**Kick-off: suction-side pool cleaner**

Our customer supplies cleaning kits to a large pool manufacturer and renews that contract every year. They need a cleaner that hangs on the pool's suction hose and works the floor and walls unattended. Nothing electrical may enter the water. Plan for 60,000 a year.

**Supply.** Filter pumps from 3/4 hp give about 1.2 litres a second at 0.2 bar of suction at the cleaner, with peaks of 0.4 bar. The 12 m hose string is supplied separately. Its lengths are 44 mm outside. Each has a 41 mm male cuff with two lugs, which locks with a 45 degree turn.

**Work.**
- Travel at 5 m a minute or more, six hours a day, 150 days a season.
- Follow floor-to-wall curves down to 300 mm radius.
- Pass leaves, twigs and grit up to 8 mm.
- Don't wind up the hose, or lodge behind ladders and steps.
- Don't mark vinyl liners.
- Sink unaided and settle ready to run.

**Limits.** Without hose, the cleaner stays within 550 mm long, 480 mm wide and 360 mm high, and weighs at most 1.6 kg dry. It stands a 60 N pull on the hose. Anything the owner tightens by hand stands 8 N m.

**Environment.** Chlorinated water up to 35 °C, and full sun when left on the deck.

**Service.** The owner clears a blockage and changes worn parts without tools.

**Making.** We are a plastics moulder with a hand-assembly line. Our moulds have no unscrewing cores, and the line has no room for glue to cure.

The designer's answer:

**What the water has to do**

Water is the only power: 0.2 bar × 1.2 l/s = 24 W. It must move the head, hold it on a wall and carry the dirt away. A season is 6 h × 150 days = 900 h, or 270 km at 5 m/min, so whatever touches the floor is a wear part.

I measure y forward in the direction of travel and z up from the floor. Stations run along the flow tube from y = 0, z = 39 mm.

**A pulse instead of a gearbox**

A turbine with geared feet could use the 24 W, but its blades must pass 8 mm twigs, and its gears and bearings would run in grit. A rigid flapper is simpler, yet its pivot also sits in the dirt. I choose a silicone pinch valve, the diaphragm, which has no pivot. Suction in the chamber around it pulls its throat open; the fast flow then drops the pressure inside and shuts it.

Each closure makes the moving hose water pull on the head. On the inner pipe's 23.5 mm waist, 0.4 bar gives 434 mm² × 0.04 MPa = 17 N. The tube leans 45 degrees, so about 12 N pushes forward and 12 N unloads the sole. An upright tube would give no forward push; a level one would not unload the sole. I estimate 17 mm a pulse at 6 Hz, or 6.1 m/min. That is 19 million closures a season, so the diaphragm must be easy to change.

**Staying on a curved floor**

A rigid 480 mm plate across a quarter curve of 300 mm radius leaves a gap of 240 − 300 × (√2 − 1) = 116 mm, and loses its suction. Two TPU discs, 2 mm thick, bend instead. The front one carries eleven fins, up to 28 mm high, with ramped leading edges for steps and drains. The rear one is slotted and spreads to 430 mm. Being separate, each can be renewed alone.

The mouth is about 3,000 mm². If the flooded head weighs 0.9 N and friction is 0.3, a wall needs 3 N of hold, or 0.01 bar over the mouth. The pulse's 12 N away from the wall comes on top, which makes 15 N or 0.05 bar, and so does hose drag.

**A sole that wears, tabs that don't**

The discs are clamped between an ASA apron and a sole of hard TPU, which should not scratch a liner. Four hollow pads have 4 mm wear floors, each with a groove along it as a wear mark, open at both ends so that grit washes out; the toe and side pads have noses ramped at about 35 degrees. Water enters between the pads under a plate 10.5 mm above the floor. Four snap tabs pass through both discs and hook over the apron. Their roots stand 4 mm off the floor, clear of the wear, and pressing their heads inward releases them.

**A cassette that turns and comes out**

Chamber, diaphragm, inner pipe and outer pipe form one cassette. A ring gap between the pipes, 1.35 mm at its narrowest, takes the hose's suction to the chamber. The whole cassette swivels in the body, to keep the hose from winding up. It runs in plain bearings with 0.25 mm of side play and on two HDPE thrust washers.

The swivel has no running seal. Its 0.25 mm gap at the nose is about 38 mm², against some 1,040 mm² of inlet, and I accept that leak in exchange for low drag.

The release nut seats on the handle cover, not on the cassette, which leaves 0.8 mm of end float however hard it is tightened. At 8 N m, with friction near 0.15 at thread and seat, it presses with 8 / (0.0375 × 0.32) = 670 N. About 2.5 turns engaged 1.55 mm deep give 890 mm² of flank, so 0.75 MPa.

**Hose, connector and ring**

The quick connector hooks two latches under catches on the outer pipe. Hooks and catches are raked by 15 degrees, so a pull draws them together. At 60 N they bear on roughly 50 mm², or 1.2 MPa. A short LDPE leader hose twists into the connector and takes the hose string at its far end.

A free-turning ring, 304 mm across, rolls the head along walls and ladders; a fixed bumper of that size would scrub and stick. The leader's flange keeps the ring on. Suction draws the hose in with 0.04 MPa × 1,320 mm² = 53 N. A rim on the connector reaches through the ring's hub and takes that force, which leaves the hub 1.2 mm of float.

**Sinking the right way up**

A foam float in the handle lifts the rear, and a stainless bar in the keel pulls the front down. The bar is 14 mm by 50 mm: 62 g, or 0.53 N under water, at y = 117. I estimate the flooded head's weight acts at y = 43. The pads bear from y = −54 to 62. Handle, neck and keel have drains and vents so that they flood.

**Moulding 60,000 a year**

- Body, apron, bumper, covers and outer pipe are ASA, for sun. Nut, connector, ring and most inner cassette pieces are PP, for bending and chlorine; the outside ones need a UV-stabilised grade.
- The body is moulded in one piece, between two mould halves with slides along the tube. Without an unscrewing core, its nut thread is cut on a lathe afterwards.
- The nut's and outer pipe's threads are formed by split tools. The chamber's thread is shallow and rounded, so it strips off its core.
- The diaphragm is moulded on two cores that meet in its throat, and the leader is blown into corrugator blocks.
- The ballast is sawn from bar. Screws and two EPDM O-rings are bought. There are no cables.

**Assembly and service**

The float goes into the handle, the cover is screwed on and its lens welded ultrasonically. The ballast goes under the keel cap. Body, apron and bumper share four side screws. The discs go over the sole's tabs, and the sole snaps into the apron. The cassette is built separately, slid in and held by the nut. Connector, ring and leader follow.

To clear a blockage, the owner pinches off the connector with ring and hose still on it, undoes the nut by three turns and draws out the cassette. The outer pipe unscrews to reach the diaphragm.

**Check against the brief**

- Size: met, 494 mm long (limit 550) and 322 mm high (360) over the ring, about 430 mm wide (480) over the disc.
- Mass: not shown yet. I aim at 1.4 kg against the limit of 1.6 kg; the pieces' volumes and densities have still to be added up.
- Nothing electrical: met, water is the only drive.
- Hose string: the leader's socket takes its 41 mm cuff and two lugs with a 45 degree turn; the grip is to be tested.
- Speed: estimated at 6.1 m/min; to be tested on the weakest pump.
- Debris: met for the rigid passages until the pads have worn by 2.5 mm, the lowest being 10.5 mm when new. Their floors could wear by 4 mm, which would leave only 6.5 mm, so the groove in each pad is 1.5 mm deep: when it is gone, the owner changes the sole, while 9 mm is still open. The diaphragm's throat rests at most 4.2 mm open, so its lips must part for an 8 mm lump; how far the suction opens them has to be worked out, and the throat reshaped if that falls short. Whether the discs let 8 mm lumps in is to be tested.
- Walls and curves: to be tested. The ring reaches y = 283 and the fins y = 224, so the ring meets a sharp-cornered wall first. The keel also stops the front disc at about 52 degrees, and the head must tilt for the rest.
- Ladders, steps and liner marking: to be tested.
- Hose wind-up: the swivel turns endlessly; its drag in grit is to be tested.
- Sinking: expected; small pockets keep some air, so to be tested.
- 0.4 bar: I estimate that the warm leader collapses near 1 bar; to be tested.
- 60 N pull: the leader's lugs bear on about 21 mm², or 2.9 MPa. That is the weakest link in warm LDPE; to be tested, with the stiffer cuffs' joint to the hose.
- 8 N m by hand: the nut holds, with 0.75 MPa on its thread and about 1.9 MPa on its narrow seat, against the 30 MPa or so at which its PP yields. The outer pipe's shallow thread in the chamber is to be tested. The leader's twist lock misses: 8 N m / (2 × 0.021 m) = 190 N on each lug, or 38 MPa on an end face of about 5 mm², and LDPE yields near 10 MPa, the connector's PP near 30 MPa. The leader needs cuffs of a stiffer plastic, and its lugs and the connector's socket need broader stops, to be sized for 8 N m and then tested; the cuffs cost extra moulds and a joint to the hose without glue. The string's own lugs stay as supplied, so what they stand in the leader's socket is to be tested.
- Season's life: to be tested, above all on diaphragm and sole.
- Chlorine and sun: materials chosen for both; ageing to be tested.
- Tool-free service: met for lifting out the cassette. Changing the diaphragm also means taking off a snapped ring and a pressed one by hand, which is to be tested. The sole's tabs lie under the bumper's wings, so whether a thumb reaches them well enough to free sole and discs is to be tested.
- Making: met without unscrewing cores or glue, at the price of a lathe operation on every body. The 60,000 a year stays open: the brief names no lathe, so who turns the bodies, and in what time each, must be settled before release.

**A leader that a hand can overtwist**

The model below still has the soft LDPE cuffs with their small lugs, and a connector with narrow stops. The cleaner can't be released until both are changed.

design.py (build123d, millimetres) builds the pieces and their assembly, and ends with product, the parts list, where each made piece names the folder of its shop programs. Its other words: bodies: what moves as one, the first standing still; joins: how the copies of a body hold; joints: a tree, each at 0 in the pose drawn; holds_by: the pair that keeps a setting, or hand, or load; rolls: how it runs on the floor; order: each copy with the way it comes from, and how far; show: about six seconds of the product at work; comes_out: pulls right out; along: threaded on before the wire is fixed; limbs: a latch, tab or flap that bends as part of its piece; yearly: how many are made in a year; spec: the ratings, loads, sizes and flows of such a product; turn: leaves its place by turning. Part 1 of 2:

FILE: design.py
"""Suction-side pool cleaner with a diaphragm drive and two flexible discs."""
import math
from functools import cache

from build123d import *


# The handle end, called the front here, points to -y; the cleaner travels toward +y, where the flow tube leans.
# Pieces on the tube are drawn in its frame: z is the station along it, y points to the handle.
LEAN = 45
INLET_Z = 39
TUBE_AXIS = Vector(0, math.cos(math.radians(LEAN)), math.sin(math.radians(LEAN)))
TUBE = Location(Plane((0, 0, INLET_Z), x_dir=(-1, 0, 0), z_dir=TUBE_AXIS))
FLOOR = TUBE.inverse()
WALL = 2.5
DRAFT = 0.012  # a little over half a degree

# Discs. A crown is (middle y, half width, half length, [(scale, height), ...]).
SHEET = 2
SOLE_TOP = 13
APRON_Z = SOLE_TOP + 2 * SHEET
APRON_REAR = 31  # apron and slotted disc end here, clear of the keel's foot
SLOTTED_CROWN = (18, 119, 80, [(1, APRON_Z), (1.15, 14.4), (1.35, 9.8), (1.55, 5.8), (1.75, 3.2), (1.95, SHEET)])
FINNED_CROWN = (15, 118, 75, [(1, APRON_Z - SHEET), (1.15, 11.5), (1.3, 7.5), (1.45, 4.2), (1.65, SHEET)])
SLOTTED_EDGE = [
    [(0, -201), (42, -204), (80, -211)],
    [(80, -211), (124, -180), (147, -160), (163, -141)],
    [(163, -141), (161, -122), (153, -98), (150, -84), (154, -81), (160, -90), (167, -110), (170, -133)],
    [(170, -133), (184, -113), (193, -94)],
    [(193, -94), (185, -71), (171, -50), (156, -37), (135, -28.5), (108, -27.5)],
    [(108, -25.5), (135, -26.5), (158, -34), (174, -43), (186, -52), (193, -66), (197, -83)],
    [(197, -83), (205, -63), (211, -41)],
    [(211, -41), (202, -24), (189, -10), (182, -3), (185, 0), (194, -3), (204, -12), (212, -31)],
    [(212, -31), (215, -11), (215, 10)],
    [(215, 10), (208, 23), (194, 36), (177, 44), (178, 48), (187, 48), (201, 40), (214, 25)],
    [(214, 25), (211, 48), (204, 69), (186, 85), (160, 93), (133, 94), (119, 84), (107, 57), (97, APRON_REAR)],
]
DISC_HOLES = [(50, -150), (112, -97), (147, -20), (147, 47)]
DISC_HOLE_D = 3.5
HOLE_COLLAR = (8, 0.6)  # diameter, height
DISC_BEAD = (0.4, 3.4, 1.4)  # round the apron: its edges outside the apron's, height
SPRUE_PAD = (-39, 6)  # y, diameter; as high as the bead, in the apron's hollow
GROOVE_W, GROOVE_DEPTH = 1.2, 0.7
GROOVES = [
    [(44, -202), (48, -176), (50, -155)], [(47, -141), (42, -124), (35, -111)], [(44, -150), (32, -151), (20, -154)],
    [(76, -206), (82, -183), (86, -157)],
    [(123, -178), (124, -146), (118, -116), (113, -102)], [(106, -90), (96, -82), (84, -79)], [(117, -93), (124, -82), (131, -69)],
    [(106, -101), (99, -109), (92, -119)],
    [(137, -50), (140, -42), (144, -35)], [(149, -15), (151, -10), (153, -3)],
    [(106, 32), (124, 41), (142, 46)], [(152, 48), (163, 48), (174, 47)], [(152, 22), (150, 32), (148, 42)], [(144, 55), (139, 64), (132, 74)],
]
FINNED_EDGE = [[(0, 178), (68, 166), (126, 134), (162, 92)], [(162, 92), (146, 40), (97, -31)], [(97, -31), (55, -45), (0, -51)]]
FIN_PITCH, FIN_T = 11, 3.2
FINS = [(160, 181, 224, 28), (160, 181, 221, 28), (163, 183, 216, 26), (168, 185, 212, 22), (174, 187, 209, 17), (183, 188, 207, 13)]  # from the middle out: radius of start, rim and tip; height
FINNED_HOLES = [(72, 11), (72, 33), (122, 5.5), (122, 27.5), (112, 49.5), (168, 38.5)]  # radius, degrees from +y
MOUTH = (0, -7, 70, 48)  # x, y, width, length

# Apron and sole
APRON_T = 3
APRON_TOP = APRON_Z + APRON_T
APRON_EDGE = [[(0, -53), (35, -49.5), (68, -41), (96, -29)], [(96, APRON_REAR)]]
HUMP = (-12, 75, 36.5, 30)  # middle y, half width, half length, height
EYE = (-26, 36, 41, 24, 21)  # middle y, middle z, half width, half length, half height
BADGE_D, BADGE_PRONG_W = 23, 3.6
BADGE_PRONG = [(2.1, 0.5), (3, 0.5), (3, -3.3), (3.45, -3.3), (3.45, -3.8), (2.7, -5.2), (2.1, -5.2)]
BADGE_PLACE = Location((0, -48.6, 40), (90, 0, 0))
END_WALL = (21, 37)  # front face y, top z
POCKET_RIBS = (73, 78.5)
INLET = (-4.5, 25, 20.5)  # middle y, half width, half length
TAB_X, TAB_YS, TAB_W, TAB_T, TAB_BARB, TAB_CATCH, TAB_TOP = 89.8, (-21, 6.5), 15, 2.5, 1, APRON_TOP + 0.2, 28
TAB_WINDOW = (86.6, 6.2, 16)  # middle x, width, length
TOE = 78
SOLE_EDGE = [[(0, -60), (35, -56.5), (68, -46), (95.5, -36)], [(95.5, 30)], [(50, 30)], [(27, 44)], [(23, TOE + 1)]]
# A pad: middle x, height of its underside, its floor's thickness, then (width, rear, front) at the underside and at the plate
SOLE_PADS = [(61, 0, 4, (32, -32, 14), (42, -38, 29)), (0, 0, 4, (34, 24, TOE - 15), (44, 18, TOE)), (0, 0, 4, (32, -56, -43), (42, -58, -31.5))]
TAB_WELL = (80, 4, WALL, (27, -33.5, 19), (29, -35, 29))  # the tabs' roots stand clear of what wears
PAD_CORNER, PAD_EDGE, PAD_WALL = 6, 2.5, 2.2
WEAR_MARK = (3, 1.5)  # a groove along each pad: width, depth; when it is gone, the sole is due for a change
LUG_X, LUG_T, LUG_TOP, LUG_DRAFT = 48.6, 3, 35, 0.018
SIDE_SCREWS = [(4, 29), (14.5, 29)]  # y, z
SIDE_SCREW, SMALL_SCREW = (3.5, 16), (2.5, 10)  # thread-forming, A4 stainless
PILOT_D, PASS_D = 2, 2.8  # the small screws' holes

# Body. A row of the barrel: station, front, half widths at (front - 4, 36, 20, 2, -20, mid keel, rear + 5), rear.
BODY_FOOT, BODY_TOP = -10, 152
BARREL = [
    (-12, 50, 12, 21, 39.4, 46.8, 40.5, 31, 15, -43),
    (-2, 52.2, 12.5, 27, 41.2, 47, 40.7, 30, 14, -46),
    (14, 53.5, 13, 32, 44, 47.5, 41, 27, 12, -52),
    (36, 54.3, 13, 33, 45.5, 47.8, 41, 24, 9, -61),
    (60, 55.5, 13, 33, 45, 47.3, 39, 22, 8, -70),
    (85, 56, 13, 31.5, 42.5, 44.5, 35.2, 20.8, 8, -76),
    (110, 57, 13, 26.3, 37.5, 41.6, 34.8, 20.8, 8, -80),
    (135, 59, 11, 22.7, 34.6, 40.2, 34.7, 20.7, 8, -84),
    (148, 60.4, 10, 22.7, 34.7, 40.2, 34.8, 20.6, 8, -85.6),
    (160, 62, 9, 22.6, 34.8, 40.2, 34.8, 20.5, 8, -87),
]
NECK_W = 20
NECK = [(50, 40), (55.5, 59), (59.5, 72), (65, 82), (74, 88.5), (88, 91), (102, 91), (110, 91)]
NECK_ROOM = [(50.8, 26), (51.7, 44), (53, 60), (57, 73.5), (63.3, 84), (73.3, 91), (88, 93.6), (102, 93.6), (116, 93.6)]
SHOULDER_ROOM = [(19.3, 28), (19.3, 37.8), (6.5, 55)]
RIM_Z = 197
RIM = [(103, 120.45), (89, 132.4), (73, 142.2), (56, 148.7), (41, BODY_TOP)]
KEEL_TOP = [(-41, BODY_TOP), (-90, 135)]
KEEL_FOOT_Z = 16
HANDLE = [(0, -75), (18, -71), (30.5, -61), (34, -45), (32, -22), (25.5, 0), (16, 19), (0, 35)]
BOWL = (-42, 172, 2.4)  # lowest y, lowest z, fullness
LOUVRE_FIRST, LOUVRE_PITCH, LOUVRE_RIB = -2.5, 12.5, 2.2
LOUVRE_RAIL = [22, 16, 13, 12.4, 14, 17.4, 19.6, 20.3, 20, 18, 15]
LOUVRE_ENDS = (8.3, 10.15)  # half the spine's width, at its foot and at the neck
KEEL_LOUVRES = [(-24, -45.5, -51), (-24, -44.5, -43.5), (-24, -43, -43), (-24.5, -43, -44.5), (-24.5, -45, -49), (-24, -50.5, -63)]  # front; rear at its foot and its head
SIDE_POCKET = [(-6.5, -20), (-6.5, 50), (-21.5, 50), (-21.5, 8.9), (-42, 8.9), (-42, -20)]
CHEEK_CORE = [(37, -4.2), (43.9, -4.2), (44.1, 4), (42.8, 10.6), (39.8, 16), (34.6, 16), (36.4, 10.6)]
CHEEK_CORE_SIDE = [(-6, -21), (-6, 45), (10.2, 45), (10.6, 20), (17, 0), (17, -21)]
SPINE_CORE = [(6.6, 37.8), (6.6, 47.6), (2.5, 48.7)]  # it opens into the neck, which floods and drains through it
NECK_VENT = (88, 74, 1.2)  # the seam under the cover stands open here, and lets the neck's air out: front, rear, height
BOWL_DRAIN, KEEL_DRAIN, DRAIN_D = (9.6, 129), (0, -66), 3.5  # x, y
FOOT_CORE = [(30, 18.4), (36.4, 18.4), (22.5, 33.6), (10, 45)]
KEEL_VENTS = (-40, -54, (99, 109, 119), 6)  # front, rear, stations, height
KEEL_NOTCH = [(-36.5, 143.5), (-39, 142.5), (-43.5, 154), (-39.5, 154)]  # a slot under the cover's ring, which lets the keel's air out
KEEL_SEAM = [[(-8, 144), (-22, 143.6), (-34.5, 143.4)], [(-43, 146.4), (-60, 141), (-75, 135.6)], [(-74.8, 134), (-71.5, 111), (-68, 90)]]  # the border of the keel's side panel
SEAM_W, SEAM_DEPTH, NECK_BLEND = 1.2, 0.6, 14
KEEL_WINDOWS = [[[(-47, 25), (-46, 37), (-46, 45)], [(-59.5, 45), (-56, 35), (-52, 25)]], [[(-46, 48), (-48, 62), (-56, 76), (-71.3, 84.8)], [(-71.3, 84.8), (-66.2, 65), (-60.5, 48)]]]
WINDOW = [[(-2, 28), (10, 49), (15.5, 72), (15.5, 98), (11.5, 116), (5, 127)], [(5, 127), (-12, 113), (-20, 90), (-21, 67), (-16, 45), (-2, 28)]]
TUBE_R = 38.8  # the louvres' floor
SEAT_D, THRUST_Z = 48.6, 10
BORE = [(34.65, THRUST_Z), (35.88, BODY_TOP - 2.2), (37.6, BODY_TOP - 0.9), (37.75, BODY_TOP + 13)]
BORE_WALL_R, NUT_GRIP, THREAD_PLAY = 39.6, 12, 0.2
NUT_THREAD = (35.6, 37.4, 4, BODY_TOP - 14, 3, 15)  # root, crest, pitch, station of the groove's start, turns, flank angle
GATE_PAD = (48.8, 1, 3)  # its face x, y, station
HANDLE_SCREW = (127, 90)  # y, station of the joint
KEEL_SCREW = (-76, 134)
BALLAST = (-52, 88, 14, 50)  # y, station, diameter, length
KEEL_ROOM = [[(24.8, -25), (24.8, -34.2), (18.3, -46.5), (10.8, -63), (5, -72), (2, -73.6)], [(25.5, -25), (25.5, -34.7), (18, -51), (10.6, -70), (5, -82), (2, -84)]]  # floor and mouth
CAP_EDGE = [[(0, -84.6), (5.5, -82.6), (9.5, -76), (15, -63), (21.3, -49.5), (28, -36)], [(28, -26)]]
CAP_T = 3
TIP_CATCH = (39.3, [(-2.6, 131.9), (1.35, 131.9), (3.25, 139.2), (-0.7, 139.2)])  # floor x, outline

# Handle cover and lens
COVER_T = 4
COVER_TOP = [(105, 124.1), (91, 136.1), (74.5, 146), (57, 152.7), (41, BODY_TOP + COVER_T)]
COVER_EDGE = [[(0, 164.6), (18, 161.8), (30.6, 154.8), (34.1, 143.5), (32.2, 127.3), (25.8, 111.7), (16.5, 98.3), (10.5, 88)], [(10.5, 60), (15.5, 48), (24, 36), (35.6, 20), (40.9, 2), (35.7, -20), (20.5, -35.4), (0, -40.9)]]
COVER_BORE = [(37.8, BODY_TOP - 4), (37.92, BODY_TOP + COVER_T - 0.9), (38.6, BODY_TOP + COVER_T + 0.4)]
CROWN = (-28, 216.5, 0.88)  # highest y, highest z, size at its foot
CROWN_SPINE, SCOOP = [[(16, 170)], [(20, 156), (16, 148), (9, 140), (6.5, 125), (6, 105), (7, 84)]], 1.5  # the lens's plinth and the ridge behind it; the depth of the scoops beside them
FLOAT_Z, FLOAT_TAIL = 191, 19  # the float's underside and its end; with the ballast it trims the head under water
LENS = [(10, -16), (17, 2), (10, 18)]
LENS_AT, LENS_TILT, LENS_T = (0, -51, 207.4), 19, 3
LENS_PLACE = Location(LENS_AT, (LENS_TILT, 0, 0))

# Bumper: a hood over the nose that sweeps up into two wings. Rows: station, heights at BUMPER_X.
BUMPER_T, BUMPER_ROUND = 3, 1.5
BUMPER_X = (0, 22, 40, 55, 70, 85, 102, 120)
BUMPER = [
    (-55, 87, 84.5, 75.5, 62, 50, 46, 43, 40), (-38, 70, 67.5, 58.5, 46, 34.5, 31, 28, 25), (-20, 52.5, 50, 41.5, 30.5, 21, 17, 14, 11),
    (0, 33.5, 30.5, 22.5, 15.5, 9, 3.5, -2, -7), (20, 17, 14, 7, 0.5, -5.5, -11, -17, -23), (40, 4, 1, -6, -12.5, -19, -25.5, -32, -39),
    (60, -3, -6, -13, -19.5, -26, -33, -40, -47), (80, -4, -7, -14, -20.5, -27, -34, -41, -48), (100, 0, -3, -10, -16.5, -23, -30, -37, -44),
    (120, 7, 4, -3, -9.5, -16, -23, -30, -37), (140, 13, 10, 3, -3.5, -10, -17, -24, -31), (160, 17, 14, 7, 0.5, -6, -13, -20, -27),
]
BUMPER_EDGE = [
    [(0, -21), (30, -21.5), (53, -26), (69, -31)],
    [(95, -18), (99, -3), (98.5, 13), (92, 27), (78, 47), (66, 70), (57.5, 93), (51, 116), (46.5, 133), (43.5, 139)],
    [(39.6, 138.5)], [(39.6, 132.5)],
    [(42, 132), (43.2, 112), (46, 88), (47.4, 64), (48.3, 40), (48.4, 20), (45.7, 4), (40.3, -5), (33, -10.8)],
]

# Cassette
WASHER = (47.2, 54, 1.2)  # bore, outside, thickness
WASHER_SEAT_R = WASHER[0] / 2 - 0.15  # the lower washer snaps over the chamber's nose into a groove, the upper one lies round a step
CASSETTE_Z = THRUST_Z + WASHER[2]
END_FLOAT = 0.8  # keeps the swivel free under the tight nut
NUT_SEAT, NUT_START, NUT_LIP, NUT_TOP, NUT_FLUTES = BODY_TOP + COVER_T, BODY_TOP - NUT_GRIP, 185, 188, 8
NUT_OUTSIDE = [(39.8, NUT_SEAT), (38.6, 167), (36, 176.5), (31.8, 184), (26.3, NUT_TOP)]
NUT_INSIDE = [(33.8, NUT_START), (33.5, 168), (30.6, 177.5), (27.4, 182.5), (27.3, NUT_LIP), (22, NUT_LIP), (21.5, NUT_LIP + 0.5), (21.45, NUT_TOP)]
NUT_FLUTE = [(39.9, 158.5), (37.7, 162.5), (35.8, 170), (33.8, 177), (31.9, 182), (30.3, 186.5)]  # radius of its floor, station
NUT_FLUTE_R = 18
NUT_RUN_OUT = BODY_TOP - 0.7  # the thread ends at the O-ring's land
NUT_SEAL = (72, 2, 36.3, NUT_SEAT - 2.2)  # an O-ring whose drag locks the nut: bore, cord, the groove's radius and station
CHAMBER_NOSE, CHAMBER_TOP, PIPE_START = -2, 136, 113
PIPE_THREAD = (31.6, 32.55, 3, PIPE_START - 1.7, 4, 30)
PIPE_CREST = PIPE_THREAD[1]
PIPE_SEAL = (60, 3, 30.55, 129.6)  # an O-ring that seals the chamber and locks its thread
SEAL_R, PIPE_LAND = 32.9, 32.75  # the bore squeezes it by a fifth, and the pipe's tapered land pilots in that bore
CHAMBER_OUTSIDE = [
    (23.1, CHAMBER_NOSE), (23.9, CHAMBER_NOSE + 2.5), (24.05, THRUST_Z - 0.7), (WASHER_SEAT_R, THRUST_Z - 0.2), (WASHER_SEAT_R, CASSETTE_Z),
    (27.6, CASSETTE_Z), (33.9, 17.5), (35.2, CHAMBER_TOP),
]
CHAMBER_INSIDE = [
    (20.8, CHAMBER_NOSE), (21, 13.3), (21.5, 13.8), (26.5, 13.8), (30.7, 18.1), (31.8, PIPE_START - 2), (PIPE_CREST + 0.1, PIPE_START - 1),
    (PIPE_CREST + 0.25, 125), (SEAL_R - 0.07, 125.4), (SEAL_R + 0.08, CHAMBER_TOP - 2.8), (33.9, CHAMBER_TOP),
]
PIPE_R, PIPE_TOP, PIPE_WAIST, PIPE_SHOULDER = 18.5, 243, 209, NUT_LIP - WASHER[2] - END_FLOAT
CATCH = [(16.8, 205.5), (21.6, 204.2), (21.6, 207.4), (20, 209), (16.8, 209)]  # x, station: a lug for each latch, undercut by 15 degrees; it also stops and keys the connector
CATCH_R = 21.2  # the nut passes over it
PIPE_OUTSIDE = [
    (PIPE_CREST - 1.1, PIPE_START), (PIPE_CREST - 0.1, PIPE_START + 1), (PIPE_LAND, CHAMBER_TOP - 0.08),
    (35, CHAMBER_TOP + 0.08), (35, CHAMBER_TOP + 2.6), (31.4, CHAMBER_TOP + 3), (30.8, 169), (27, 178.5), (26.8, PIPE_SHOULDER - 0.15),
    (WASHER_SEAT_R, PIPE_SHOULDER), (WASHER_SEAT_R - 0.2, PIPE_SHOULDER + 0.8), (21.2, PIPE_SHOULDER + 1), (21.2, 189.5), (PIPE_R, 194.5), (PIPE_R, PIPE_TOP - 2), (PIPE_R - 1, PIPE_TOP),
]
PIPE_INSIDE = [(28.75, PIPE_START), (28.2, 168.5), (24.5, 177.5), (24.3, 180.5), (18.7, 180.5), (18.5, 189), (15.9, 194), (15.6, PIPE_WAIST), (16, PIPE_TOP)]
INNER_R, INNER_START, INNER_WAIST, INNER_TOP, INNER_GROOVE, INNER_FLANGE = 14.25, 119, 180, 240, 125, 159
INNER_INSIDE = [(12.4, INNER_START), (11.75, INNER_WAIST), (12.4, INNER_TOP)]
SPRING_RING = (6, 4, [(15.3, 0), (19.3, 6.9), (20.7, 13.9), (20.1, 19.2)], 1.8)  # height, arms, an arm's middle line, its thickness
DIAPHRAGM = [(18, 20.4, 20.2), (35, 20.6, 15.5), (55, 20.9, 8.2), (72, 20.9, 4.3), (83, 20.9, 4.3), (97, 19.8, 9.2), (109, 17.7, 15.2), (117, 17.25, 16.9)]  # station, half width, half depth
DIAPHRAGM_WALL, DIAPHRAGM_THROAT, DIAPHRAGM_TOP = 2.2, 78, 133.5
DIAPHRAGM_RIBS = (7, 4.2, 1.8)  # count a side, pitch, thickness
LIPS_ROOT, LIPS_END = 40, 88  # the stations between which the lips move; the ribs steady the outlet beyond them
SEALING_RINGS, LIP_SQUEEZE = (2, 6, 10), 0.8
RETAINER = (33.4, 38, 120, 10)  # bore, outside, station, length

# Connector, deflector and hose
COLLAR_Z, HUB_Z, SLEEVE_TOP, HUB_TOP = 202.5, 259, 302, 305
HOSE_SEAT, HOSE_SEAT_R = HUB_TOP + 0.4, 21.9  # a rim on the sleeve reaches through the deflector's lip, and bears the hose that the suction draws in
HOSE_SEAT_GAP = [[(19, -22)], [(26, -22)], [(26, 32)], [(19, 32)]]  # radius, degrees: the rim is open over each lug's way in
CONNECTOR_BORE = [(18.62, COLLAR_Z), (19, 244), (20.3, 251), (20.8, SLEEVE_TOP - 2), (20.85, HOSE_SEAT - 0.8), (21.15, HOSE_SEAT)]
LOCK_WINDOW, LOCK_TURN = (12.6, 291.5, 297), -45  # the hose's twist lock: width, stations; degrees to unlock
LOCK_WAY = [[(19, -21)], [(22.05, -13), (22.05, 0), (22.05, 13)], [(21.45, 19), (21.45, 24.5), (21.45, 30)], [(19, 30)]]  # radius, degrees: a lug's way in, and the ridge it clicks over
SLEEVE_R = 23.2
COLLAR_FLUTES, COLLAR_WINDOWS = (-36, -12, 12, 36), (5, 7.2, 3.6, 218.5)  # angles; count a side, pitch, size, station
LATCH = [[(18.8, 203.9)], [(21, 200.6)], [(25.6, 200.6), (27.8, 208), (29, 223), (28.6, 235), (27.6, 240)], [(25, 240), (24.8, 227), (23.7, 212), (22.5, 203.6)], [(18.8, 204.6)]]  # its hook is raked as the catch is, so that a pull draws it in
LATCH_PLAN = [[(5.5, 200), (8.6, 212), (9.5, 225), (8.6, 236), (6, 241)]]
LATCH_PIVOT, LATCH_WEB, LATCH_FLAT = 227, 2, 21.8  # the web's station and thickness, and the flat that it stands on
RING_D, RING_Z = 304, 242
DOME = [(27.2, HUB_TOP), (60, 299.5), (100, 285.5), (130, 267), (149.5, 250.5)]
DOME_UNDER = [(26.5, 302.5), (59.5, 297), (99, 283.2), (128.5, 264.9), (147.8, 247.8)]
HUB_BORE = [(SLEEVE_R + 0.7, HUB_Z), (SLEEVE_R + 0.25, SLEEVE_TOP + 0.3)]
HUB_LIP, HUB_FLOAT = 22.2, 1.2  # the lip is sunk so far under the hose's flange, which keeps the deflector free
SPOKE = [(22.5, 16), (33, 11), (55, 9), (80, 11.5), (110, 17), (131, 23), (141, 27), (144.1, 33.5)]
SPOKE_RIB = [[(25.3, 273), (32, 283), (50, 287.5), (80, 282), (110, 271), (135, 258.5)], [(135, 262), (100, 284.3), (60, 298), (25.3, 303.5)]]
SPOKES, SPOKE_ANGLE = 3, 5
HOSE_D, HOSE_PITCH, HOSE_RIDGES = 44, 5.2, 44
HOSE_WAVE, HOSE_FLANK, HOSE_WALL, CUFF_WALL = 4.2, 5, 0.75, 0.9  # the folds' depth and lean; the melt lies thinner in them than in the cuffs
HOSE_START, CUFF_LENGTH = 273, 36
CUFF_RINGS, CUFF_GRIP = (279, 286), 0.3
CUFF_LUG = [(15, 291.4), (19.9, 291.8), (21.9, 293.2), (21.9, 296.6), (15, 297)]
CUFF_LUG_PLAN = [(0.6, -25), (10.6, -15), (10.6, 15), (0.6, 25)]
CUFF_FLANGE = (24.4, HOSE_SEAT, HOSE_SEAT + 4)  # radius, stations: it keeps the deflector on
HOSE_FOLDS = CUFF_FLANGE[2] + 1.2  # station of the first trough
HOSE_END = HOSE_FOLDS + HOSE_RIDGES * HOSE_PITCH + CUFF_LENGTH
# The female cuff repeats the connector's socket. Its lock is blown out of the wall: a channel with a ridge to click over, and the land that the lug then lies under
CUFF_CHANNEL = [*LOCK_WAY[:2], [(21.45, 19), (21.45, 22.5), (21.45, 26)], [(22.05, 32), (22.05, 45), (22.05, 58)], [(19, 66)]]  # radius, degrees
CUFF_LAND = [[(27, 4)], [(19, 21)], [(12, 75)], [(32, 75)], [(36, 40)]]
HOP, PULSES = 17, 6  # mm a pulse and pulses a second, for 6 m a minute
LIPS_SHUT, LIPS_OPEN = -2.6, 15  # degrees from the slit at which the throat rests


# Outlines and skins

def outline(runs, grow=0.0):
    """A closed wire: a curve through each run of points, straight between runs; grown outward."""
    ring = [p for run in runs for p in run]
    ring = [Vector(p) for p, q in zip(ring, ring[1:] + ring[:1]) if p != q]
    hand = math.copysign(1, sum(a.cross(b).Z for a, b in zip(ring, ring[1:] + ring[:1])))
    moved = {}
    for a, b, c in zip(ring[-1:] + ring, ring, ring[1:] + ring[:1]):
        m, n = ((q - p).normalized().cross(Vector(0, 0, hand)) for p, q in ((a, b), (b, c)))
        moved[b.X, b.Y] = b + (m + n) * (grow / max(1 + m.dot(n), 0.3))
    edges = []
    for run, after in zip(runs, runs[1:] + runs[:1]):
        points = [moved[p] for p in run]
        if len(run) > 1:
            edges.append(Edge.make_spline(points) if len(run) > 2 else Edge.make_line(*points))
        if run[-1] != after[0]:
            edges.append(Edge.make_line(points[-1], moved[after[0]]))
    return Wire(edges)


def corners(points):
    return [[p] for p in points]


def both(runs):
    """The right half of an outline with its mirror image; curves run on through the middle."""
    left = [[(-x, y) for x, y in run[::-1]] for run in runs[::-1]]
    runs = list(runs)
    if runs[-1][-1][0] == 0:
        runs[-1] = runs[-1] + left.pop(0)[1:]
    if runs[0][0][0] == 0:
        runs[0] = left.pop()[:-1] + runs[0]
    return runs + left


def prism(runs, plane, *levels):
    """An outline on a plane, drawn through levels (height, growth): a wall with draft."""
    return Solid.make_loft([plane.offset(h) * outline(runs, grow) for h, grow in levels], ruled=True)


def turned(runs, grow=0.0):
    """An outline of (radius, station) turned about z."""
    return Solid.revolve(Face(Plane.XZ * outline(runs, grow)), 360, Axis.Z)


def drafted(runs, grow):
    """An outline of (x, station) run across a split mould, and grown toward both its halves."""
    return prism(runs, Plane.XZ, (-30, 2 * grow), (0, 0), (30, 2 * grow))


def slab(runs, width=240):
    """An outline of (y, z) run right across the product."""
    return Solid.extrude(Face(Plane.YZ.offset(-width / 2) * outline(runs)), (width, 0, 0))


def plug(profile):
    """A solid of revolution out to a profile of (radius, station)."""
    return turned(corners([(0, profile[0][1]), *profile, (0, profile[-1][1])]))


def cone(d0, d1, z0, z1, y=0):
    return Pos(0, y) * plug([(d0 / 2, z0), (d1 / 2, z1)])


def strip(points, width):
    """The outline of a strip along a curve."""
    line = Edge.make_spline([Vector(p) for p in points])
    sides = [[line @ u + (line % u).cross(Vector(0, 0, way * width / 2)) for u in (0, 0.25, 0.5, 0.75, 1)] for way in (1, -1)]
    return [[(p.X, p.Y) for p in side] for side in (sides[0], sides[1][::-1])]


def helix_turns(section, thread, first, turns):
    """A section of (radius, height) swept through turns of a right-hand thread."""
    root, _, pitch, start, _, _ = thread
    turn = Solid.sweep(Face(Plane.XZ * outline(section)), Edge.make_helix(pitch, pitch, root), is_frenet=True)
    return [Location((0, 0, start + (first + k) * pitch), (0, 0, 360 * first)) * turn for k in range(turns)]


def groove_half(thread, r):
    """Half the width of a male thread's groove at a radius."""
    root, crest, pitch, _, _, flank = thread
    return pitch / 4 + (r - (root + crest) / 2) * math.tan(math.radians(flank))


def male_groove(thread, turns):
    root, out = thread[0], thread[1] + 0.6
    return helix_turns(corners([(r, way * groove_half(thread, r)) for r, way in ((root, -1), (out, -1), (out, 1), (root, 1))]), thread, 0, turns)


def female_ridge(thread, first, turns):
    """The ridge that runs in a male groove, rounded so that it strips off its core."""
    tip, out = thread[0] + THREAD_PLAY, thread[1] + 0.6
    flank = lambda r, way: (r, way * (groove_half(thread, r) - THREAD_PLAY))
    return helix_turns([[flank(tip + 0.25, 1), (tip, 0), flank(tip + 0.25, -1)], [flank(out, -1)], [flank(out, 1)]], thread, first, turns)


def box(x0, x1, y0, y1):
    return corners([(x0, y0), (x1, y0), (x1, y1), (x0, y1)])


def oval(a, b, y, z, n=2):
    """A level section: an ellipse, or a fuller oval for n over 2."""
    if n == 2:
        return Wire([Pos(0, y, z) * Edge.make_ellipse(a, b)])
    bent = lambda v: math.copysign(abs(v) ** (2 / n), round(v, 9)) * bool(round(v, 9))
    turns = [k * math.pi / 8 for k in range(16)]
    return Wire([Edge.make_spline([Vector(a * bent(math.sin(t)), y + b * bent(math.cos(t)), z) for t in turns], periodic=True, parameters=list(range(17)))])


def pair(shapes):
    """Shapes of the right side, and their images on the left."""
    return [*shapes, *(s.mirror(Plane.YZ) for s in shapes)]


def on_tube(y, z):
    """A place (y, z) of the product as (y, station) of the tube."""
    p = (FLOOR * Pos(0, y, z)).position
    return p.Y, p.Z


# Discs

@cache
def ground(finned, depth):
    """All that lies deeper than depth under a disc's upper face."""
    y, a, b, rows = FINNED_CROWN if finned else SLOTTED_CROWN
    crown = Solid.make_loft([oval(a * f, b * f, y, z - depth) for f, z in rows])
    return crown + Solid.make_box(560, 560, 40, Plane((-280, -280, SHEET - depth - 40)))


def disc_openings():
    """The mouth, and the windows for the sole's tabs."""
    with BuildSketch() as openings:
        with Locations(MOUTH[:2]):
            RectangleRounded(*MOUTH[2:], 20)
        with Locations([(side * TAB_WINDOW[0], y) for side in (1, -1) for y in TAB_YS]):
            Rectangle(*TAB_WINDOW[1:])
    return openings.sketch


def disc_bead():
    """The bead that frames the apron's front and ends."""
    inner, outer, high = DISC_BEAD
    edge, root, top = both(APRON_EDGE), APRON_Z - 1, APRON_Z + high
    frame = prism(edge, Plane.XY, (root, outer + 0.7), (top, outer - 1)) - prism(edge, Plane.XY, (root, inner - 0.2), (top, inner + 0.3))
    return frame & prism(box(-110, 110, -70, APRON_REAR - 1), Plane.XY, (root, 0), (top + 1, -1))


@cache
def slotted_top():
    """The slotted disc as its upper mould half forms it."""
    with BuildPart() as disc:
        with BuildSketch(Plane.XY.offset(-5)):
            add(Face(outline(both(SLOTTED_EDGE))))
            add(disc_openings(), mode=Mode.SUBTRACT)
            with Locations([(side * x, y) for side in (1, -1) for x, y in DISC_HOLES]):
                Circle(DISC_HOLE_D / 2, mode=Mode.SUBTRACT)
        plan = extrude(amount=30)
        add(ground(False, 0), mode=Mode.INTERSECT)
        collars = Compound(pair([Pos(x, y) * cone(HOLE_COLLAR[0], HOLE_COLLAR[0], -5, 25) for x, y in DISC_HOLES]))
        add([*((collars & plan) & ground(False, -HOLE_COLLAR[1])).solids(), disc_bead()])
        y, d = SPRUE_PAD
        add(cone(d + 1, d, APRON_Z - 1, APRON_Z + DISC_BEAD[2], y))
        grooves = Compound([Solid.extrude(Face(outline(strip(g, GROOVE_W))), (0, 0, 20)) for g in GROOVES])
        add(pair((grooves - ground(False, GROOVE_DEPTH)).solids()), mode=Mode.SUBTRACT)
    return disc.part


def make_slotted_disc():
    with BuildPart() as disc:
        add(slotted_top())
        add(ground(False, SHEET), mode=Mode.SUBTRACT)
    return disc.part


def fin_places():
    return [(FINS[abs(k)], Rot(0, 0, -k * FIN_PITCH)) for k in range(1 - len(FINS), len(FINS))]


def fin(start, rim, tip, high):
    """A blade that starts as a low rib and rises beyond the rim."""
    back = [(tip - 2.5, high), (0.62 * tip + 0.38 * start, 0.56 * high), (start, 3), (start - 8, 0.8)]
    blade = slab([[(tip, -1)], [(tip, high - 1)], back, [(start - 8, -1)]], 10)
    return blade & prism(box(-FIN_T / 2, FIN_T / 2, 60, 260), Plane.XY, (-2, 0), (35, -0.65))


def under_fin(start, rim, tip, high):
    """The room under a fin's leading edge, which rides up over steps and drains."""
    reach = tip - rim
    lead = [(rim, 0), (rim + 0.5 * reach, 0.14 * high), (rim + 0.85 * reach, 0.46 * high), (tip + 0.3, high - 2)]
    return slab([lead, *corners([(tip + 6, high - 2), (tip + 8, -3), (rim, -3)])], 10)


@cache
def under_finned():
    return ground(True, SHEET) + [place * under_fin(*sizes) for sizes, place in fin_places()]


@cache
def finned_top():
    """The finned disc as its upper mould half forms it."""
    with BuildPart() as disc:
        with BuildSketch(Plane.XY.offset(-5)):
            add(Face(outline(both(FINNED_EDGE))))
            add(disc_openings(), mode=Mode.SUBTRACT)
            with Locations([(side * r * math.sin(math.radians(a)), r * math.cos(math.radians(a))) for side in (1, -1) for r, a in FINNED_HOLES]):
                Circle(DISC_HOLE_D / 2, mode=Mode.SUBTRACT)
        extrude(amount=30)
        add(ground(True, 0), mode=Mode.INTERSECT)
        add([place * fin(*sizes) for sizes, place in fin_places()])
    return disc.part


def make_finned_disc():
    with BuildPart() as disc:
        add(finned_top())
        add(under_finned(), mode=Mode.SUBTRACT)
    return disc.part


# Sole: four hollow pads with sled noses and flow slots between them, and four snap tabs

def pad(x, low, floor, under, upper, hollow=False):
    """A pad whose nose ramps up at about 35 degrees, with round corners and edges; or the room in it."""
    plate = SOLE_TOP - WALL

    def section(z, inset):
        width, rear, front = (a + (b - a) * (z - low) / (plate - low) for a, b in zip(under, upper))
        nose = inset * math.hypot(1, (upper[2] - under[2]) / (plate - low))
        with BuildSketch() as plan:
            RectangleRounded(width - 2 * inset, front - nose - rear - inset, PAD_CORNER - inset)
        return Pos(x, (rear + inset + front - nose) / 2, z) * plan.wire()

    if hollow:
        return Solid.make_loft([section(z, PAD_WALL) for z in (low + floor, SOLE_TOP)], ruled=True)
    solid = Solid.make_loft([section(z, 0) for z in (low, plate)], ruled=True)
    return solid.fillet(PAD_EDGE, solid.edges().group_by(Axis.Z)[0])


@cache
def sole_pads(hollow=False):
    side, toe, heel, well = (pad(*sizes, hollow) for sizes in (*SOLE_PADS, TAB_WELL))
    return [*pair([side + well]), toe, heel]


def sole_tab(y):
    """A tab with a ramp that leads in, and a barb over the apron; pressed inward by a thumb, it frees the discs."""
    inner = TAB_X - TAB_T
    side = [(inner - 0.3, TAB_WELL[1] + 1), (TAB_X, TAB_WELL[1] + 1), (TAB_X - 0.25, TAB_CATCH), (TAB_X + TAB_BARB, TAB_CATCH), (TAB_X + TAB_BARB - 0.05, TAB_CATCH + 2.3), (TAB_X - 0.8, TAB_TOP), (inner + 0.7, TAB_TOP), (inner, TAB_TOP - 1)]
    blade = Solid.extrude(Face(Plane.XZ.offset(-y - 10) * outline(corners(side))), (0, -20, 0))
    return blade & prism(box(80, 95, y - TAB_W / 2, y + TAB_W / 2), Plane.XY, (0, 0), (30, -0.4))


def barb_window(y):
    """The way for the steel under a barb."""
    side = [(TAB_X + 0.1, -1), (TAB_X + 1.8, -1), (TAB_X + 1.3, TAB_CATCH), (TAB_X - 0.25, TAB_CATCH), (TAB_X, TAB_WELL[1] + 1)]
    return Solid.extrude(Face(Plane.XZ.offset(-y - TAB_W / 2 - 0.1) * outline(corners(side))), (0, -TAB_W - 0.2, 0))


def wear_marks():
    """Grooves along the pads, open at both ends; the middle one serves toe and heel."""
    width, deep = WEAR_MARK
    side = SOLE_PADS[0][0]
    return [prism(box(x - width / 2, x + width / 2, -70, 90), Plane.XY, (-1, 0.05), (deep, 0)) for x in (-side, 0, side)]


def make_sole():
    with BuildPart() as sole:
        with BuildSketch(Plane.XY.offset(SOLE_TOP - WALL)):
            add(Face(outline(both(SOLE_EDGE))))
            with Locations(MOUTH[:2]):
                RectangleRounded(*MOUTH[2:], 20, mode=Mode.SUBTRACT)
        extrude(amount=WALL)
        add(sole_pads())
        add([*sole_pads(hollow=True), *wear_marks()], mode=Mode.SUBTRACT)
        add(pair([sole_tab(y) for y in TAB_YS]))
        add(pair([barb_window(y) for y in TAB_YS]), mode=Mode.SUBTRACT)
    return sole.part


# Apron

def hump(inset):
    y, a, b, high = HUMP
    levels = [(-4, 1.02), (0, 1), (0.3 * high, 0.94), (0.6 * high, 0.82), (0.82 * high, 0.63), (0.95 * high, 0.38), (high, 0.15)]
    return Solid.make_loft([oval((a - inset) * f, (b - inset) * f, y, APRON_TOP + h - inset * max(h, 0) / high - 0.5, 2.6) for h, f in levels])


def eye(inside=False):
    y, z, a, b, c = EYE
    if inside:
        rows = [(APRON_Z - 2, 0.82), (z + 4, 0.8), (z + 10, 0.72), (z + 15, 0.5), (z + 18, 0.15)]
    else:
        rows = [(z + c * math.sin(t), math.cos(t)) for t in (math.radians(d) for d in (-56, -38, -19, 0, 20, 40, 60, 80))]
    return Solid.make_loft([oval(a * f, b * f, y, h) for h, f in rows], ruled=inside)


def behind(station):
    """All that lies up the tube from a station."""
    return TUBE * Solid.make_box(300, 300, 200, Plane((-150, -150, station)))


def lug_face(n, z):
    """Where the faces of body, apron lug and bumper lug meet (n = 0, 1) and the screw bears (2)."""
    return LUG_X + n * LUG_T + LUG_DRAFT * (z - SIDE_SCREWS[0][1]) * (1, -1, 0)[n]


def across(d0, d1, x0, x1, y, z):
    """A pin along x."""
    return Location((0, y, z), (0, 90, 0)) * cone(d0, d1, x0, x1)


@cache
def apron_room():
    """The suction mouth under the hump."""
    z = BADGE_PLACE.position.Z
    arch = [[(-10.6, APRON_Z - 2)], [(10.6, APRON_Z - 2)], [(10.2, z + 1), (7.2, z + 7.6), (0, z + 10.4), (-7.2, z + 7.6), (-10.2, z + 1)]]
    nook = Solid.extrude(Face(Plane.XZ.offset(30) * outline(arch)), (0, -20, 0)) & slab(corners([(-45.9, 10), (-45.2, 60), (-20, 60), (-20, 10)]))
    return (hump(WALL) + eye(True) + nook) - behind(BODY_FOOT - WALL)


def badge_seat():
    """The badge's recess, and the slot for its prongs."""
    x, y = BADGE_PRONG[1][0] + 0.05, BADGE_PRONG_W / 2 + 0.15
    return BADGE_PLACE * (cone(BADGE_D + 0.2, BADGE_D + 0.6, 0, 12) + prism(box(-x, x, -y, y), Plane.XY, (-8, -0.05), (0, 0.03)))


@cache
def apron_top():
    """The apron as its upper mould half forms it."""
    front, top = END_WALL
    root = APRON_Z + 1
    lug = corners([(lug_face(0, root), root), (lug_face(1, root), root), (lug_face(1, LUG_TOP), LUG_TOP), (lug_face(0, LUG_TOP), LUG_TOP)])
    wall = corners([(LUG_X + 1, front), (94.5, front), (94.5, APRON_REAR - 1.2), (91.3, APRON_REAR - 1.2), (91.3, front + 3.2), (LUG_X + 1, front + 3.2)])
    with BuildPart() as apron:
        add(prism(both(APRON_EDGE), Plane.XY, (APRON_Z, 0), (APRON_TOP - 1.2, -0.05), (APRON_TOP, -4.6)))
        add((hump(0) + eye()) - behind(BODY_FOOT) - Solid.make_box(300, 300, 20, Plane((-150, -150, root - 20))))
        add(BADGE_PLACE * cone(BADGE_D + 3.8, BADGE_D + 3, -14, 1.2))
        add(pair([Solid.extrude(Face(Plane.XZ.offset(11) * outline(lug)), (0, front + 12.5, 0))]))
        add(pair([prism(wall, Plane.XY, (root, 0), (top, -0.3))]))
        add(pair([prism(box(x - 1.3, x + 1.3, -33, -20), Plane.XY, (root, 0), (31, -0.25)) for x in POCKET_RIBS]))
        add(pair([prism(box(68, 90.5, -8.5, -6), Plane.XY, (root, 0), (24, -0.15))]))
        with BuildSketch(Plane.XY.offset(APRON_Z - 1)):
            with Locations((0, INLET[0])):
                Ellipse(*INLET[1:])
            with Locations([(side * TAB_WINDOW[0], y) for side in (1, -1) for y in TAB_YS]):
                Rectangle(*TAB_WINDOW[1:])
        extrude(amount=40, mode=Mode.SUBTRACT)
    return apron.part


def side_holes(x0, x1):
    return pair([across(3.9, 3.9, x0, x1, y, z) for y, z in SIDE_SCREWS])


def make_apron():
    with BuildPart() as apron:
        add(apron_top())
        add(apron_room(), mode=Mode.SUBTRACT)
        add([badge_seat(), *side_holes(LUG_X - 1, 60)], mode=Mode.SUBTRACT)
    return apron.part


def make_badge():
    with BuildPart() as badge:
        with BuildSketch(Plane.XZ):
            with BuildLine():
                Polyline((0, 2.8), (0, 0), (BADGE_D / 2, 0), (BADGE_D / 2, 1.3))
                TangentArc((0, 2.8), (BADGE_D / 2, 1.3), tangent=(1, 0))
            make_face()
        revolve(axis=Axis.Z)
        add(pair([prism(corners(BADGE_PRONG), Plane.XZ, (-BADGE_PRONG_W / 2, 0), (BADGE_PRONG_W / 2, 0))]))
    return badge.part


# Body: barrel with its keel, neck and handle bowl

def barrel_section(s, front, *rest):
    *widths, rear = rest
    levels = (front - 4, min(36, front - 10), 20, 2, -20, (rear - 15) / 2, rear + 5)
    right = [Vector(0, front, s), *(Vector(x, y, s) for x, y in zip(widths, levels)), Vector(0, rear, s)]
    marks = [0, 1.3, 3.8, 5.8, 7.6, 9.8, 12.6, 15, 16]
    half = Edge.make_spline(right, [Vector(10, 0), Vector(-9, 0)], parameters=marks, scale=False)
    return Wire([half, half.mirror(Plane.YZ)])


def handle_section(size, z, middle):
    right = [Vector(x * size, middle + (y - middle) * size, z) for x, y in HANDLE]
    ring = right + [Vector(-p.X, p.Y, z) for p in right[-2:0:-1]]
    return Wire([FLOOR * Edge.make_spline(ring, periodic=True)])


def bowl(inset, top=1.04):
    """The handle's underside, or a face inset from it."""
    y, low, full = BOWL
    size = 1 - inset / 26
    return Solid.make_loft([handle_section(size * f, low + inset + (RIM_Z - low - inset) * f ** full, y) for f in (0.15, 0.35, 0.55, 0.72, 0.87, top)])


def crown(inset, foot=1.12):
    """The handle's top, or a face inset from it."""
    y, high, size = CROWN
    return Solid.make_loft([handle_section((size - inset / 60) * f, high - inset - (high - RIM_Z - COVER_T) * f * f, y) for f in (foot, 0.92, 0.72, 0.5, 0.3, 0.12)])


def above(curve, nose_z):
    """All over a line that runs level along the handle and curves down to the nut."""
    return [[(230, 260)], [(230, on_tube(0, nose_z)[1] + on_tube(0, nose_z)[0] - 230)], curve]


@cache
def above_rim():
    return slab([*above(RIM, RIM_Z), *corners([*KEEL_TOP, (-140, KEEL_TOP[1][1]), (-140, 260)])])


@cache
def below_foot():
    """All under the body's end face and its seat on the apron."""
    facet = on_tube(0, APRON_TOP)
    steps = [on_tube(APRON_REAR + 0.4, APRON_TOP), on_tube(APRON_REAR + 0.4, KEEL_FOOT_Z), on_tube(120, KEEL_FOOT_Z)]
    return slab(corners([(230, BODY_FOOT), (sum(facet) - BODY_FOOT, BODY_FOOT), *steps, (-140, steps[-1][1]), (-140, -60), (230, -60)]))


def blade(profile, width, back, top, round_r):
    """The neck or its room: a flat blade with a rounded front edge."""
    plate = slab([profile, *corners([(profile[-1][0], top), (back, top), (back, profile[0][1])])], width)
    return plate.fillet(round_r, plate.edges().filter_by(GeomType.BSPLINE))


def louvre(k):
    """A slot between two ribs, round at the spine."""
    low = LOUVRE_FIRST + k * LOUVRE_PITCH + LOUVRE_RIB / 2
    high = low + LOUVRE_PITCH - LOUVRE_RIB
    end = LOUVRE_ENDS[0] + (LOUVRE_ENDS[1] - LOUVRE_ENDS[0]) * min(k / 5, 1)
    inner, lean = end + 3.1, 40 * DRAFT
    slot = outline([[(inner, high - lean), (end + 0.6, high - 1.8), (end, (low + high) / 2), (end + 0.6, low + 1.8), (inner, low + lean)], [(54, low)], [(54, high)]])
    rail = corners([(LOUVRE_RAIL[k] + (LOUVRE_RAIL[k] - LOUVRE_RAIL[k + 1]) * 0.1, low - 2), (LOUVRE_RAIL[k + 1] + (LOUVRE_RAIL[k + 1] - LOUVRE_RAIL[k]) * 0.1, high + 2), (75, high + 2), (75, low - 2)])
    return Solid.extrude(Face(Plane.XZ * slot), (0, 80, 0)) & side_cut(rail, 5)


def side_cut(runs, x0=0.0, x1=56.0):
    """A pocket that a mould half forms, from x0 outward."""
    return prism(runs, Plane.YZ, (x0, (x0 - 45) * DRAFT), (x1, (x1 - 45) * DRAFT))


def screw_pad():
    """Two bosses for the side screws, and the web between them."""
    (y0, z), (y1, _) = SIDE_SCREWS
    web = prism(box(y0, y1, z - 2.1, z + 2.1), Plane.YZ, (31, 0.25), (52, 0))
    face = prism(corners([(30, 10), (lug_face(0, 10), 10), (lug_face(0, 50), 50), (30, 50)]), Plane.XZ, (-30, 0), (10, 0))
    return FLOOR * ((web + [across(7.4, 7, 31, 52, y, z) for y in (y0, y1)]) & face)


def barrel(inset=0.0):
    """The barrel's skin, or that skin drawn in at both sides."""
    return Solid.make_loft([barrel_section(s, front, *(x - inset for x in widths), rear) for s, front, *widths, rear in BARREL])


def keel_seam():
    return (Compound([side_cut(strip(run, SEAM_W), 4, 45) for run in KEEL_SEAM]) - barrel(SEAM_DEPTH)).solids()


@cache
def body_skin():
    """The body as its two mould halves form it."""
    tube = cone(2 * TUBE_R - 3.2, 2 * TUBE_R, -20, 130)
    rib = lambda k: LOUVRE_FIRST + k * LOUVRE_PITCH
    slots = [louvre(k) for k in range(len(LOUVRE_RAIL) - 1)]
    for k, (front, foot, head) in enumerate(KEEL_LOUVRES, 1):
        low, high = rib(k) + LOUVRE_RIB / 2, rib(k + 1) - LOUVRE_RIB / 2
        slots.append(side_cut(corners([(front, low), (foot, low), (head, high), (front, high)]), 1.4))
    slots.append(side_cut(corners(SIDE_POCKET), 20))
    front, rear, stations, high = KEEL_VENTS
    vents = [side_cut(box(front, rear, s - high / 2, s + high / 2), 12) for s in stations]
    vents.append(side_cut(corners(KEEL_NOTCH), 18))
    catch = side_cut(corners(TIP_CATCH[1]), TIP_CATCH[0])
    with BuildPart() as body:
        add(barrel())
        add(blade(NECK, NECK_W, 30, 158, 9.4))
        fillet([e for e in body.edges() if 50 < e.center().Y < 60 and 5 < abs(e.center().X) < NECK_W / 2 + 0.5 and e.length > 20], NECK_BLEND)
        add(bowl(0))
        add(pair([*(Compound(slots) - tube).solids(), side_cut(WINDOW, 20), *vents, *keel_seam(), catch]), mode=Mode.SUBTRACT)
        add([prism(w, Plane.YZ, (-30, 0.4), (0, 0), (30, 0.4)) for w in KEEL_WINDOWS], mode=Mode.SUBTRACT)
        add([*pair([screw_pad()]), across(6.4, 6, 45, *GATE_PAD)])
        add(pair([FLOOR * across(2.65, 3, LUG_X - 12, 55, y, z) for y, z in SIDE_SCREWS]), mode=Mode.SUBTRACT)
    return body.part


@cache
def body_rooms_top():
    """What the upper slide cores out: the cassette's bore, the keel, and the neck with the bowl."""
    bore = plug(BORE)
    tube = cone(2 * BORE_WALL_R + 1.6, 2 * BORE_WALL_R - 1, 22, 166)
    y, s = KEEL_SCREW
    keel = Solid.make_loft([Pos(0, 0, z) * outline(both(corners(p))) for p, z in zip(KEEL_ROOM, (BALLAST[1], 160))], ruled=True)
    keel = keel - tube - (cone(6.2, 5.3, 84, s, y) - cone(PILOT_D, PILOT_D, s - 9, s + 1, y))
    neck = blade(NECK_ROOM, 16.4, 30, 162, 6.9) & prism(box(-7.5, 7.5, 20, 130), Plane.XY, (20, -1.1), (165, 0.4))
    shoulder = prism(both(corners(SHOULDER_ROOM)), Plane.XY, (123.6, -0.3), (161, 0.2))
    y, s = HANDLE_SCREW
    handle = (neck + shoulder - tube) + bowl(WALL) - cone(13, 12, 50, s, y)
    return [bore, keel, handle]


@cache
def body_drains():
    """Pins and a blade on the upper slide, so that handle, neck and keel flood in the pool and drain out of it."""
    pin = lambda place, low, high: Pos(*place) * cone(DRAIN_D, DRAIN_D + 0.8, low, high)
    front, rear, high = NECK_VENT
    vent = prism(box(-13, 13, rear, front), Plane.XY, (125, -0.2), (150, 0.2)) & Pos(0, 0, -high) * above_rim()
    return [*pair([pin(BOWL_DRAIN, 55, 80)]), pin(KEEL_DRAIN, 78, BALLAST[1] + 1), vent]


def handle_well():
    """The well for the cover's screw."""
    y, s = HANDLE_SCREW
    return Pos(0, y) * plug([(4.6, -15), (3.5, s - WALL), (PASS_D / 2, s - WALL), (PASS_D / 2, s)])

@cache
def body_rooms_bottom():
    """What the lower slide cores out: the cassette's seat, the ring round it, the spine and the cheeks."""
    seat = cone(SEAT_D + 0.7, SEAT_D, -20, THRUST_Z)
    ring = turned(corners([(26.9, -20), (35.4, -20), (35, 7.5), (27.3, 7.5)]))
    spine = prism(both(corners(SPINE_CORE)), Plane.XY, (-20, 0.3), (NECK_ROOM[0][1], -0.2))
    cheek = prism(corners(CHEEK_CORE), Plane.XY, (-20, 0.2), (46, -0.45)) & slab(corners(CHEEK_CORE_SIDE))
    foot = prism(both(corners(FOOT_CORE)), Plane.XY, (-20, 0.2), (-3.7, 0)) - cone(60, 60, -21, 0)
    return [seat, ring + foot + spine, *pair([cheek])]


def thread_section():
    """The groove of the body's thread, from inside the bore to its root: (radius, half width)."""
    root, crest, pitch, _, _, _ = NUT_THREAD
    return [(r, pitch / 2 - groove_half(NUT_THREAD, r) + THREAD_PLAY) for r in (root - 0.4, crest + THREAD_PLAY)]


def body_thread():
    """A thread all round for the nut; it is cut after moulding, where a tool with an unscrewing core would mould it."""
    side = thread_section()
    section = corners([(r, -half) for r, half in side] + side[::-1])
    return [Rot(0, 0, 180) * turn for turn in helix_turns(section, NUT_THREAD, 0, NUT_THREAD[4] + 1)]


def make_body():
    with BuildPart() as body:
        add(body_skin())
        add([above_rim(), below_foot()], mode=Mode.SUBTRACT)
        add([*body_rooms_top(), *body_rooms_bottom()], mode=Mode.SUBTRACT)
        add([handle_well(), *body_drains(), *body_thread()], mode=Mode.SUBTRACT)
    return body.part


# Handle cover, lens and float

def lens_recess():
    hexagon = both(corners(LENS))
    lifted = both(corners([(x + u, y + v) for (x, y), (u, v) in zip(LENS, ((0.5, -0.5), (3, 6), (1, 13)))]))
    return FLOOR * LENS_PLACE * Solid.make_loft([outline(hexagon, 0.2), Pos(0, 0, 6) * outline(lifted, 0.2)], ruled=True)


def under_lens(depth):
    return FLOOR * LENS_PLACE * Solid.make_box(60, 46, 20, Plane((-30, -22, -depth))) + FLOOR * LENS_PLACE * Pos(0, 24, -depth) * Rot(24, 0, 0) * Solid.make_box(60, 30, 20, Plane((-30, 0, 0)))


@cache
def cover_top():
    """The cover as its outer mould half forms it."""
    band = slab([*above(COVER_TOP, RIM_Z + COVER_T)[1:], *corners([(-60, NUT_SEAT), (-60, -20), (230, -20)])])
    with BuildPart() as cover:
        add([band, crown(SCOOP), crown(0) & prism(both(CROWN_SPINE), Plane.XY, (50, 1), (165, -1))])
        add(prism(both(COVER_EDGE), Plane.XY, (50, 0.6), (165, -0.6)), mode=Mode.INTERSECT)
        add([lens_recess(), plug(COVER_BORE)], mode=Mode.SUBTRACT)
    return cover.part


@cache
def cover_room():
    """All under the cover, less its screw boss and the tongue that locates it in the neck."""
    y, s = HANDLE_SCREW
    under = slab([*above(RIM, RIM_Z)[1:], *corners([(-90, BODY_TOP), (-90, -20), (230, -20)])])
    boss = cone(6, 6.85, s, 135, y) - cone(PILOT_D, PILOT_D, s - 1, s + 9, y)
    tongue = prism(box(-7.4, 7.4, 62, 64), Plane.XY, (139, -0.1), (BODY_TOP, 0.1))
    spine = crown(WALL) & prism(both(CROWN_SPINE), Plane.XY, (50, -1), (165, -3))
    return (under + (crown(SCOOP + WALL) + spine - under_lens(WALL))) - boss - tongue


def make_handle_cover():
    with BuildPart() as cover:
        add(cover_top())
        add(cover_room(), mode=Mode.SUBTRACT)
    return cover.part


def make_handle_lens():
    with BuildPart() as lens:
        with BuildSketch():
            add(Face(outline(both(corners(LENS)))))
        extrude(amount=LENS_T, taper=3)
        chamfer(lens.edges().group_by(Axis.Z)[-1], 0.8)
    return lens.part


@cache
def float_halves():
    inset, over = WALL + 0.1, lambda z: FLOOR * Solid.make_box(200, 200, 40, Plane((-100, -100, z)))
    y, s = on_tube(FLOAT_TAIL, RIM_Z)
    tail = slab(corners([(y + 3, s + 30), (y, s), (y + 3, s - 30), (y - 30, s - 30), (y - 30, s + 30)]))
    return (crown(SCOOP + inset) - under_lens(inset) - tail) & over(RIM_Z), (bowl(inset, 1) - tail) & over(FLOAT_Z)


def float_hole():
    return cone(13.7, 11.7, 40, 150, HANDLE_SCREW[0])


def make_float():
    """Closed-cell foam that fills the top of the handle."""
    with BuildPart() as foam:
        add(float_halves())
        add(float_hole(), mode=Mode.SUBTRACT)
    return foam.part


# Keel cap and ballast

def under_keel_top(lift):
    (y0, s0), (y1, s1) = KEEL_TOP
    beyond = (2 * y1 - y0, 2 * s1 - s0 + lift)
    return slab(corners([(20, s0 + lift), (y0, s0 + lift), beyond, (beyond[0], 40), (20, 40)]))


def cap_well():
    y, s = KEEL_SCREW
    return Pos(0, y) * plug([(PASS_D / 2, s), (PASS_D / 2, s + 2.2), (3, s + 2.2), (3.3, 165)])


@cache
def cap_top():
    """The keel cap as its outer mould half forms it."""
    return (under_keel_top(CAP_T) & prism(both(CAP_EDGE), Plane.XY, (90, 0.5), (165, -0.3))) - cone(81.6, 82.8, 85, 170) - cap_well()


@cache
def cap_room():
    """All under the cap, less the screw boss, and the sleeve and rib that hold the ballast."""
    y, s, d, length = BALLAST
    sleeve = cone(d + 3.7, d + 4.7, 106, 156, y) - cone(d + 1.05, d + 0.05, 105, 157, y)
    rib = prism(box(-1, 1, y - d / 2 - 1, y + d / 2 + 1), Plane.XY, (s + length + 0.3, 0), (156, 0.2))
    boss = cone(8.6, 9, KEEL_SCREW[1], 150, KEEL_SCREW[0])
    return under_keel_top(0) - sleeve - rib - boss


def make_keel_cap():
    with BuildPart() as cap:
        add(cap_top())
        add(cap_room(), mode=Mode.SUBTRACT)
    return cap.part


def make_ballast():
    with BuildPart() as slug:
        Cylinder(BALLAST[2] / 2, BALLAST[3], align=(Align.CENTER, Align.CENTER, Align.MIN))
    return slug.part


# Bumper

@cache
def under_bumper(depth):
    """All that lies deeper than depth under the bumper's face."""
    xs = [-x for x in BUMPER_X[:0:-1]] + list(BUMPER_X)
    grid = [[Vector(x, t, s) for x, t in zip(xs, (*row[:0:-1], *row))] for s, *row in BUMPER]
    pick = lambda i, j: grid[min(max(i, 0), len(grid) - 1)][min(max(j, 0), len(xs) - 1)]
    curves = []
    for i, row in enumerate(grid):
        steep = [abs((pick(i + 1, j) - pick(i - 1, j)).cross(pick(i, j + 1) - pick(i, j - 1)).normalized().Y) for j in range(len(xs))]
        top = [p - Vector(0, depth / k) for p, k in zip(row, steep)]
        feet = [Vector(p.X, -90, p.Z) for p in (top[-1], top[0])]
        curves.append(Wire([Edge.make_spline(top, parameters=xs), Edge.make_line(top[-1], feet[0]), Edge.make_line(*feet), Edge.make_line(feet[1], top[0])]))
    return Solid.make_loft(curves)


@cache
def bumper_top():
    """The bumper as its outer mould half forms it."""
    hood = under_bumper(0) & prism(both(BUMPER_EDGE), Plane.XZ, (-75, -0.7), (45, 0.6))
    return hood.solid().fillet(BUMPER_ROUND, [e for e in max(hood.faces(), key=lambda f: f.normal_at().Y).edges() if e.length > 120])


def bumper_lugs():
    """The lugs that the side screws pass through."""
    (ya, sa), (yb, sb) = (on_tube(*p) for p in SIDE_SCREWS)
    side = corners([(ya + 40, sa - 5.2), (ya - 2, sa - 4.7), (yb - 4.5, sb - 2), (yb - 4.5, sb + 2), (yb - 2, sb + 4.7), (ya + 40, sb + 5.4)])
    section = corners([(lug_face(1, 15), 15), (lug_face(2, 15) - 0.25, 15), (lug_face(2, 15) + 0.9, 80), (lug_face(1, 80), 80)])
    return pair([slab(side) & FLOOR * prism(section, Plane.XZ, (-40, 0), (60, 0))])


def make_bumper():
    with BuildPart() as bumper:
        add(bumper_top())
        add(under_bumper(BUMPER_T).cut(*bumper_lugs()), mode=Mode.SUBTRACT)
        add([FLOOR * h for h in side_holes(LUG_X + 1, 60)], mode=Mode.SUBTRACT)
    return bumper.part


# Cassette

def wall(outside, inside):
    """The section of a tube between two profiles of (radius, station)."""
    with BuildSketch(Plane.XZ) as section:
        Polygon(*outside, *inside[::-1], align=None)
    return section.sketch


def seal_groove(bore, cord, floor, station):
    """An O-ring's groove, with flanks that open for the mould."""
    low, high = 0.55 * cord, 0.68 * cord
    return turned(corners([(floor, station - low), (floor + cord, station - high), (floor + cord, station + high), (floor, station + low)]))


def make_o_ring(bore, cord):
    with BuildPart() as ring:
        Torus((bore + cord) / 2, cord / 2)
    return ring.part
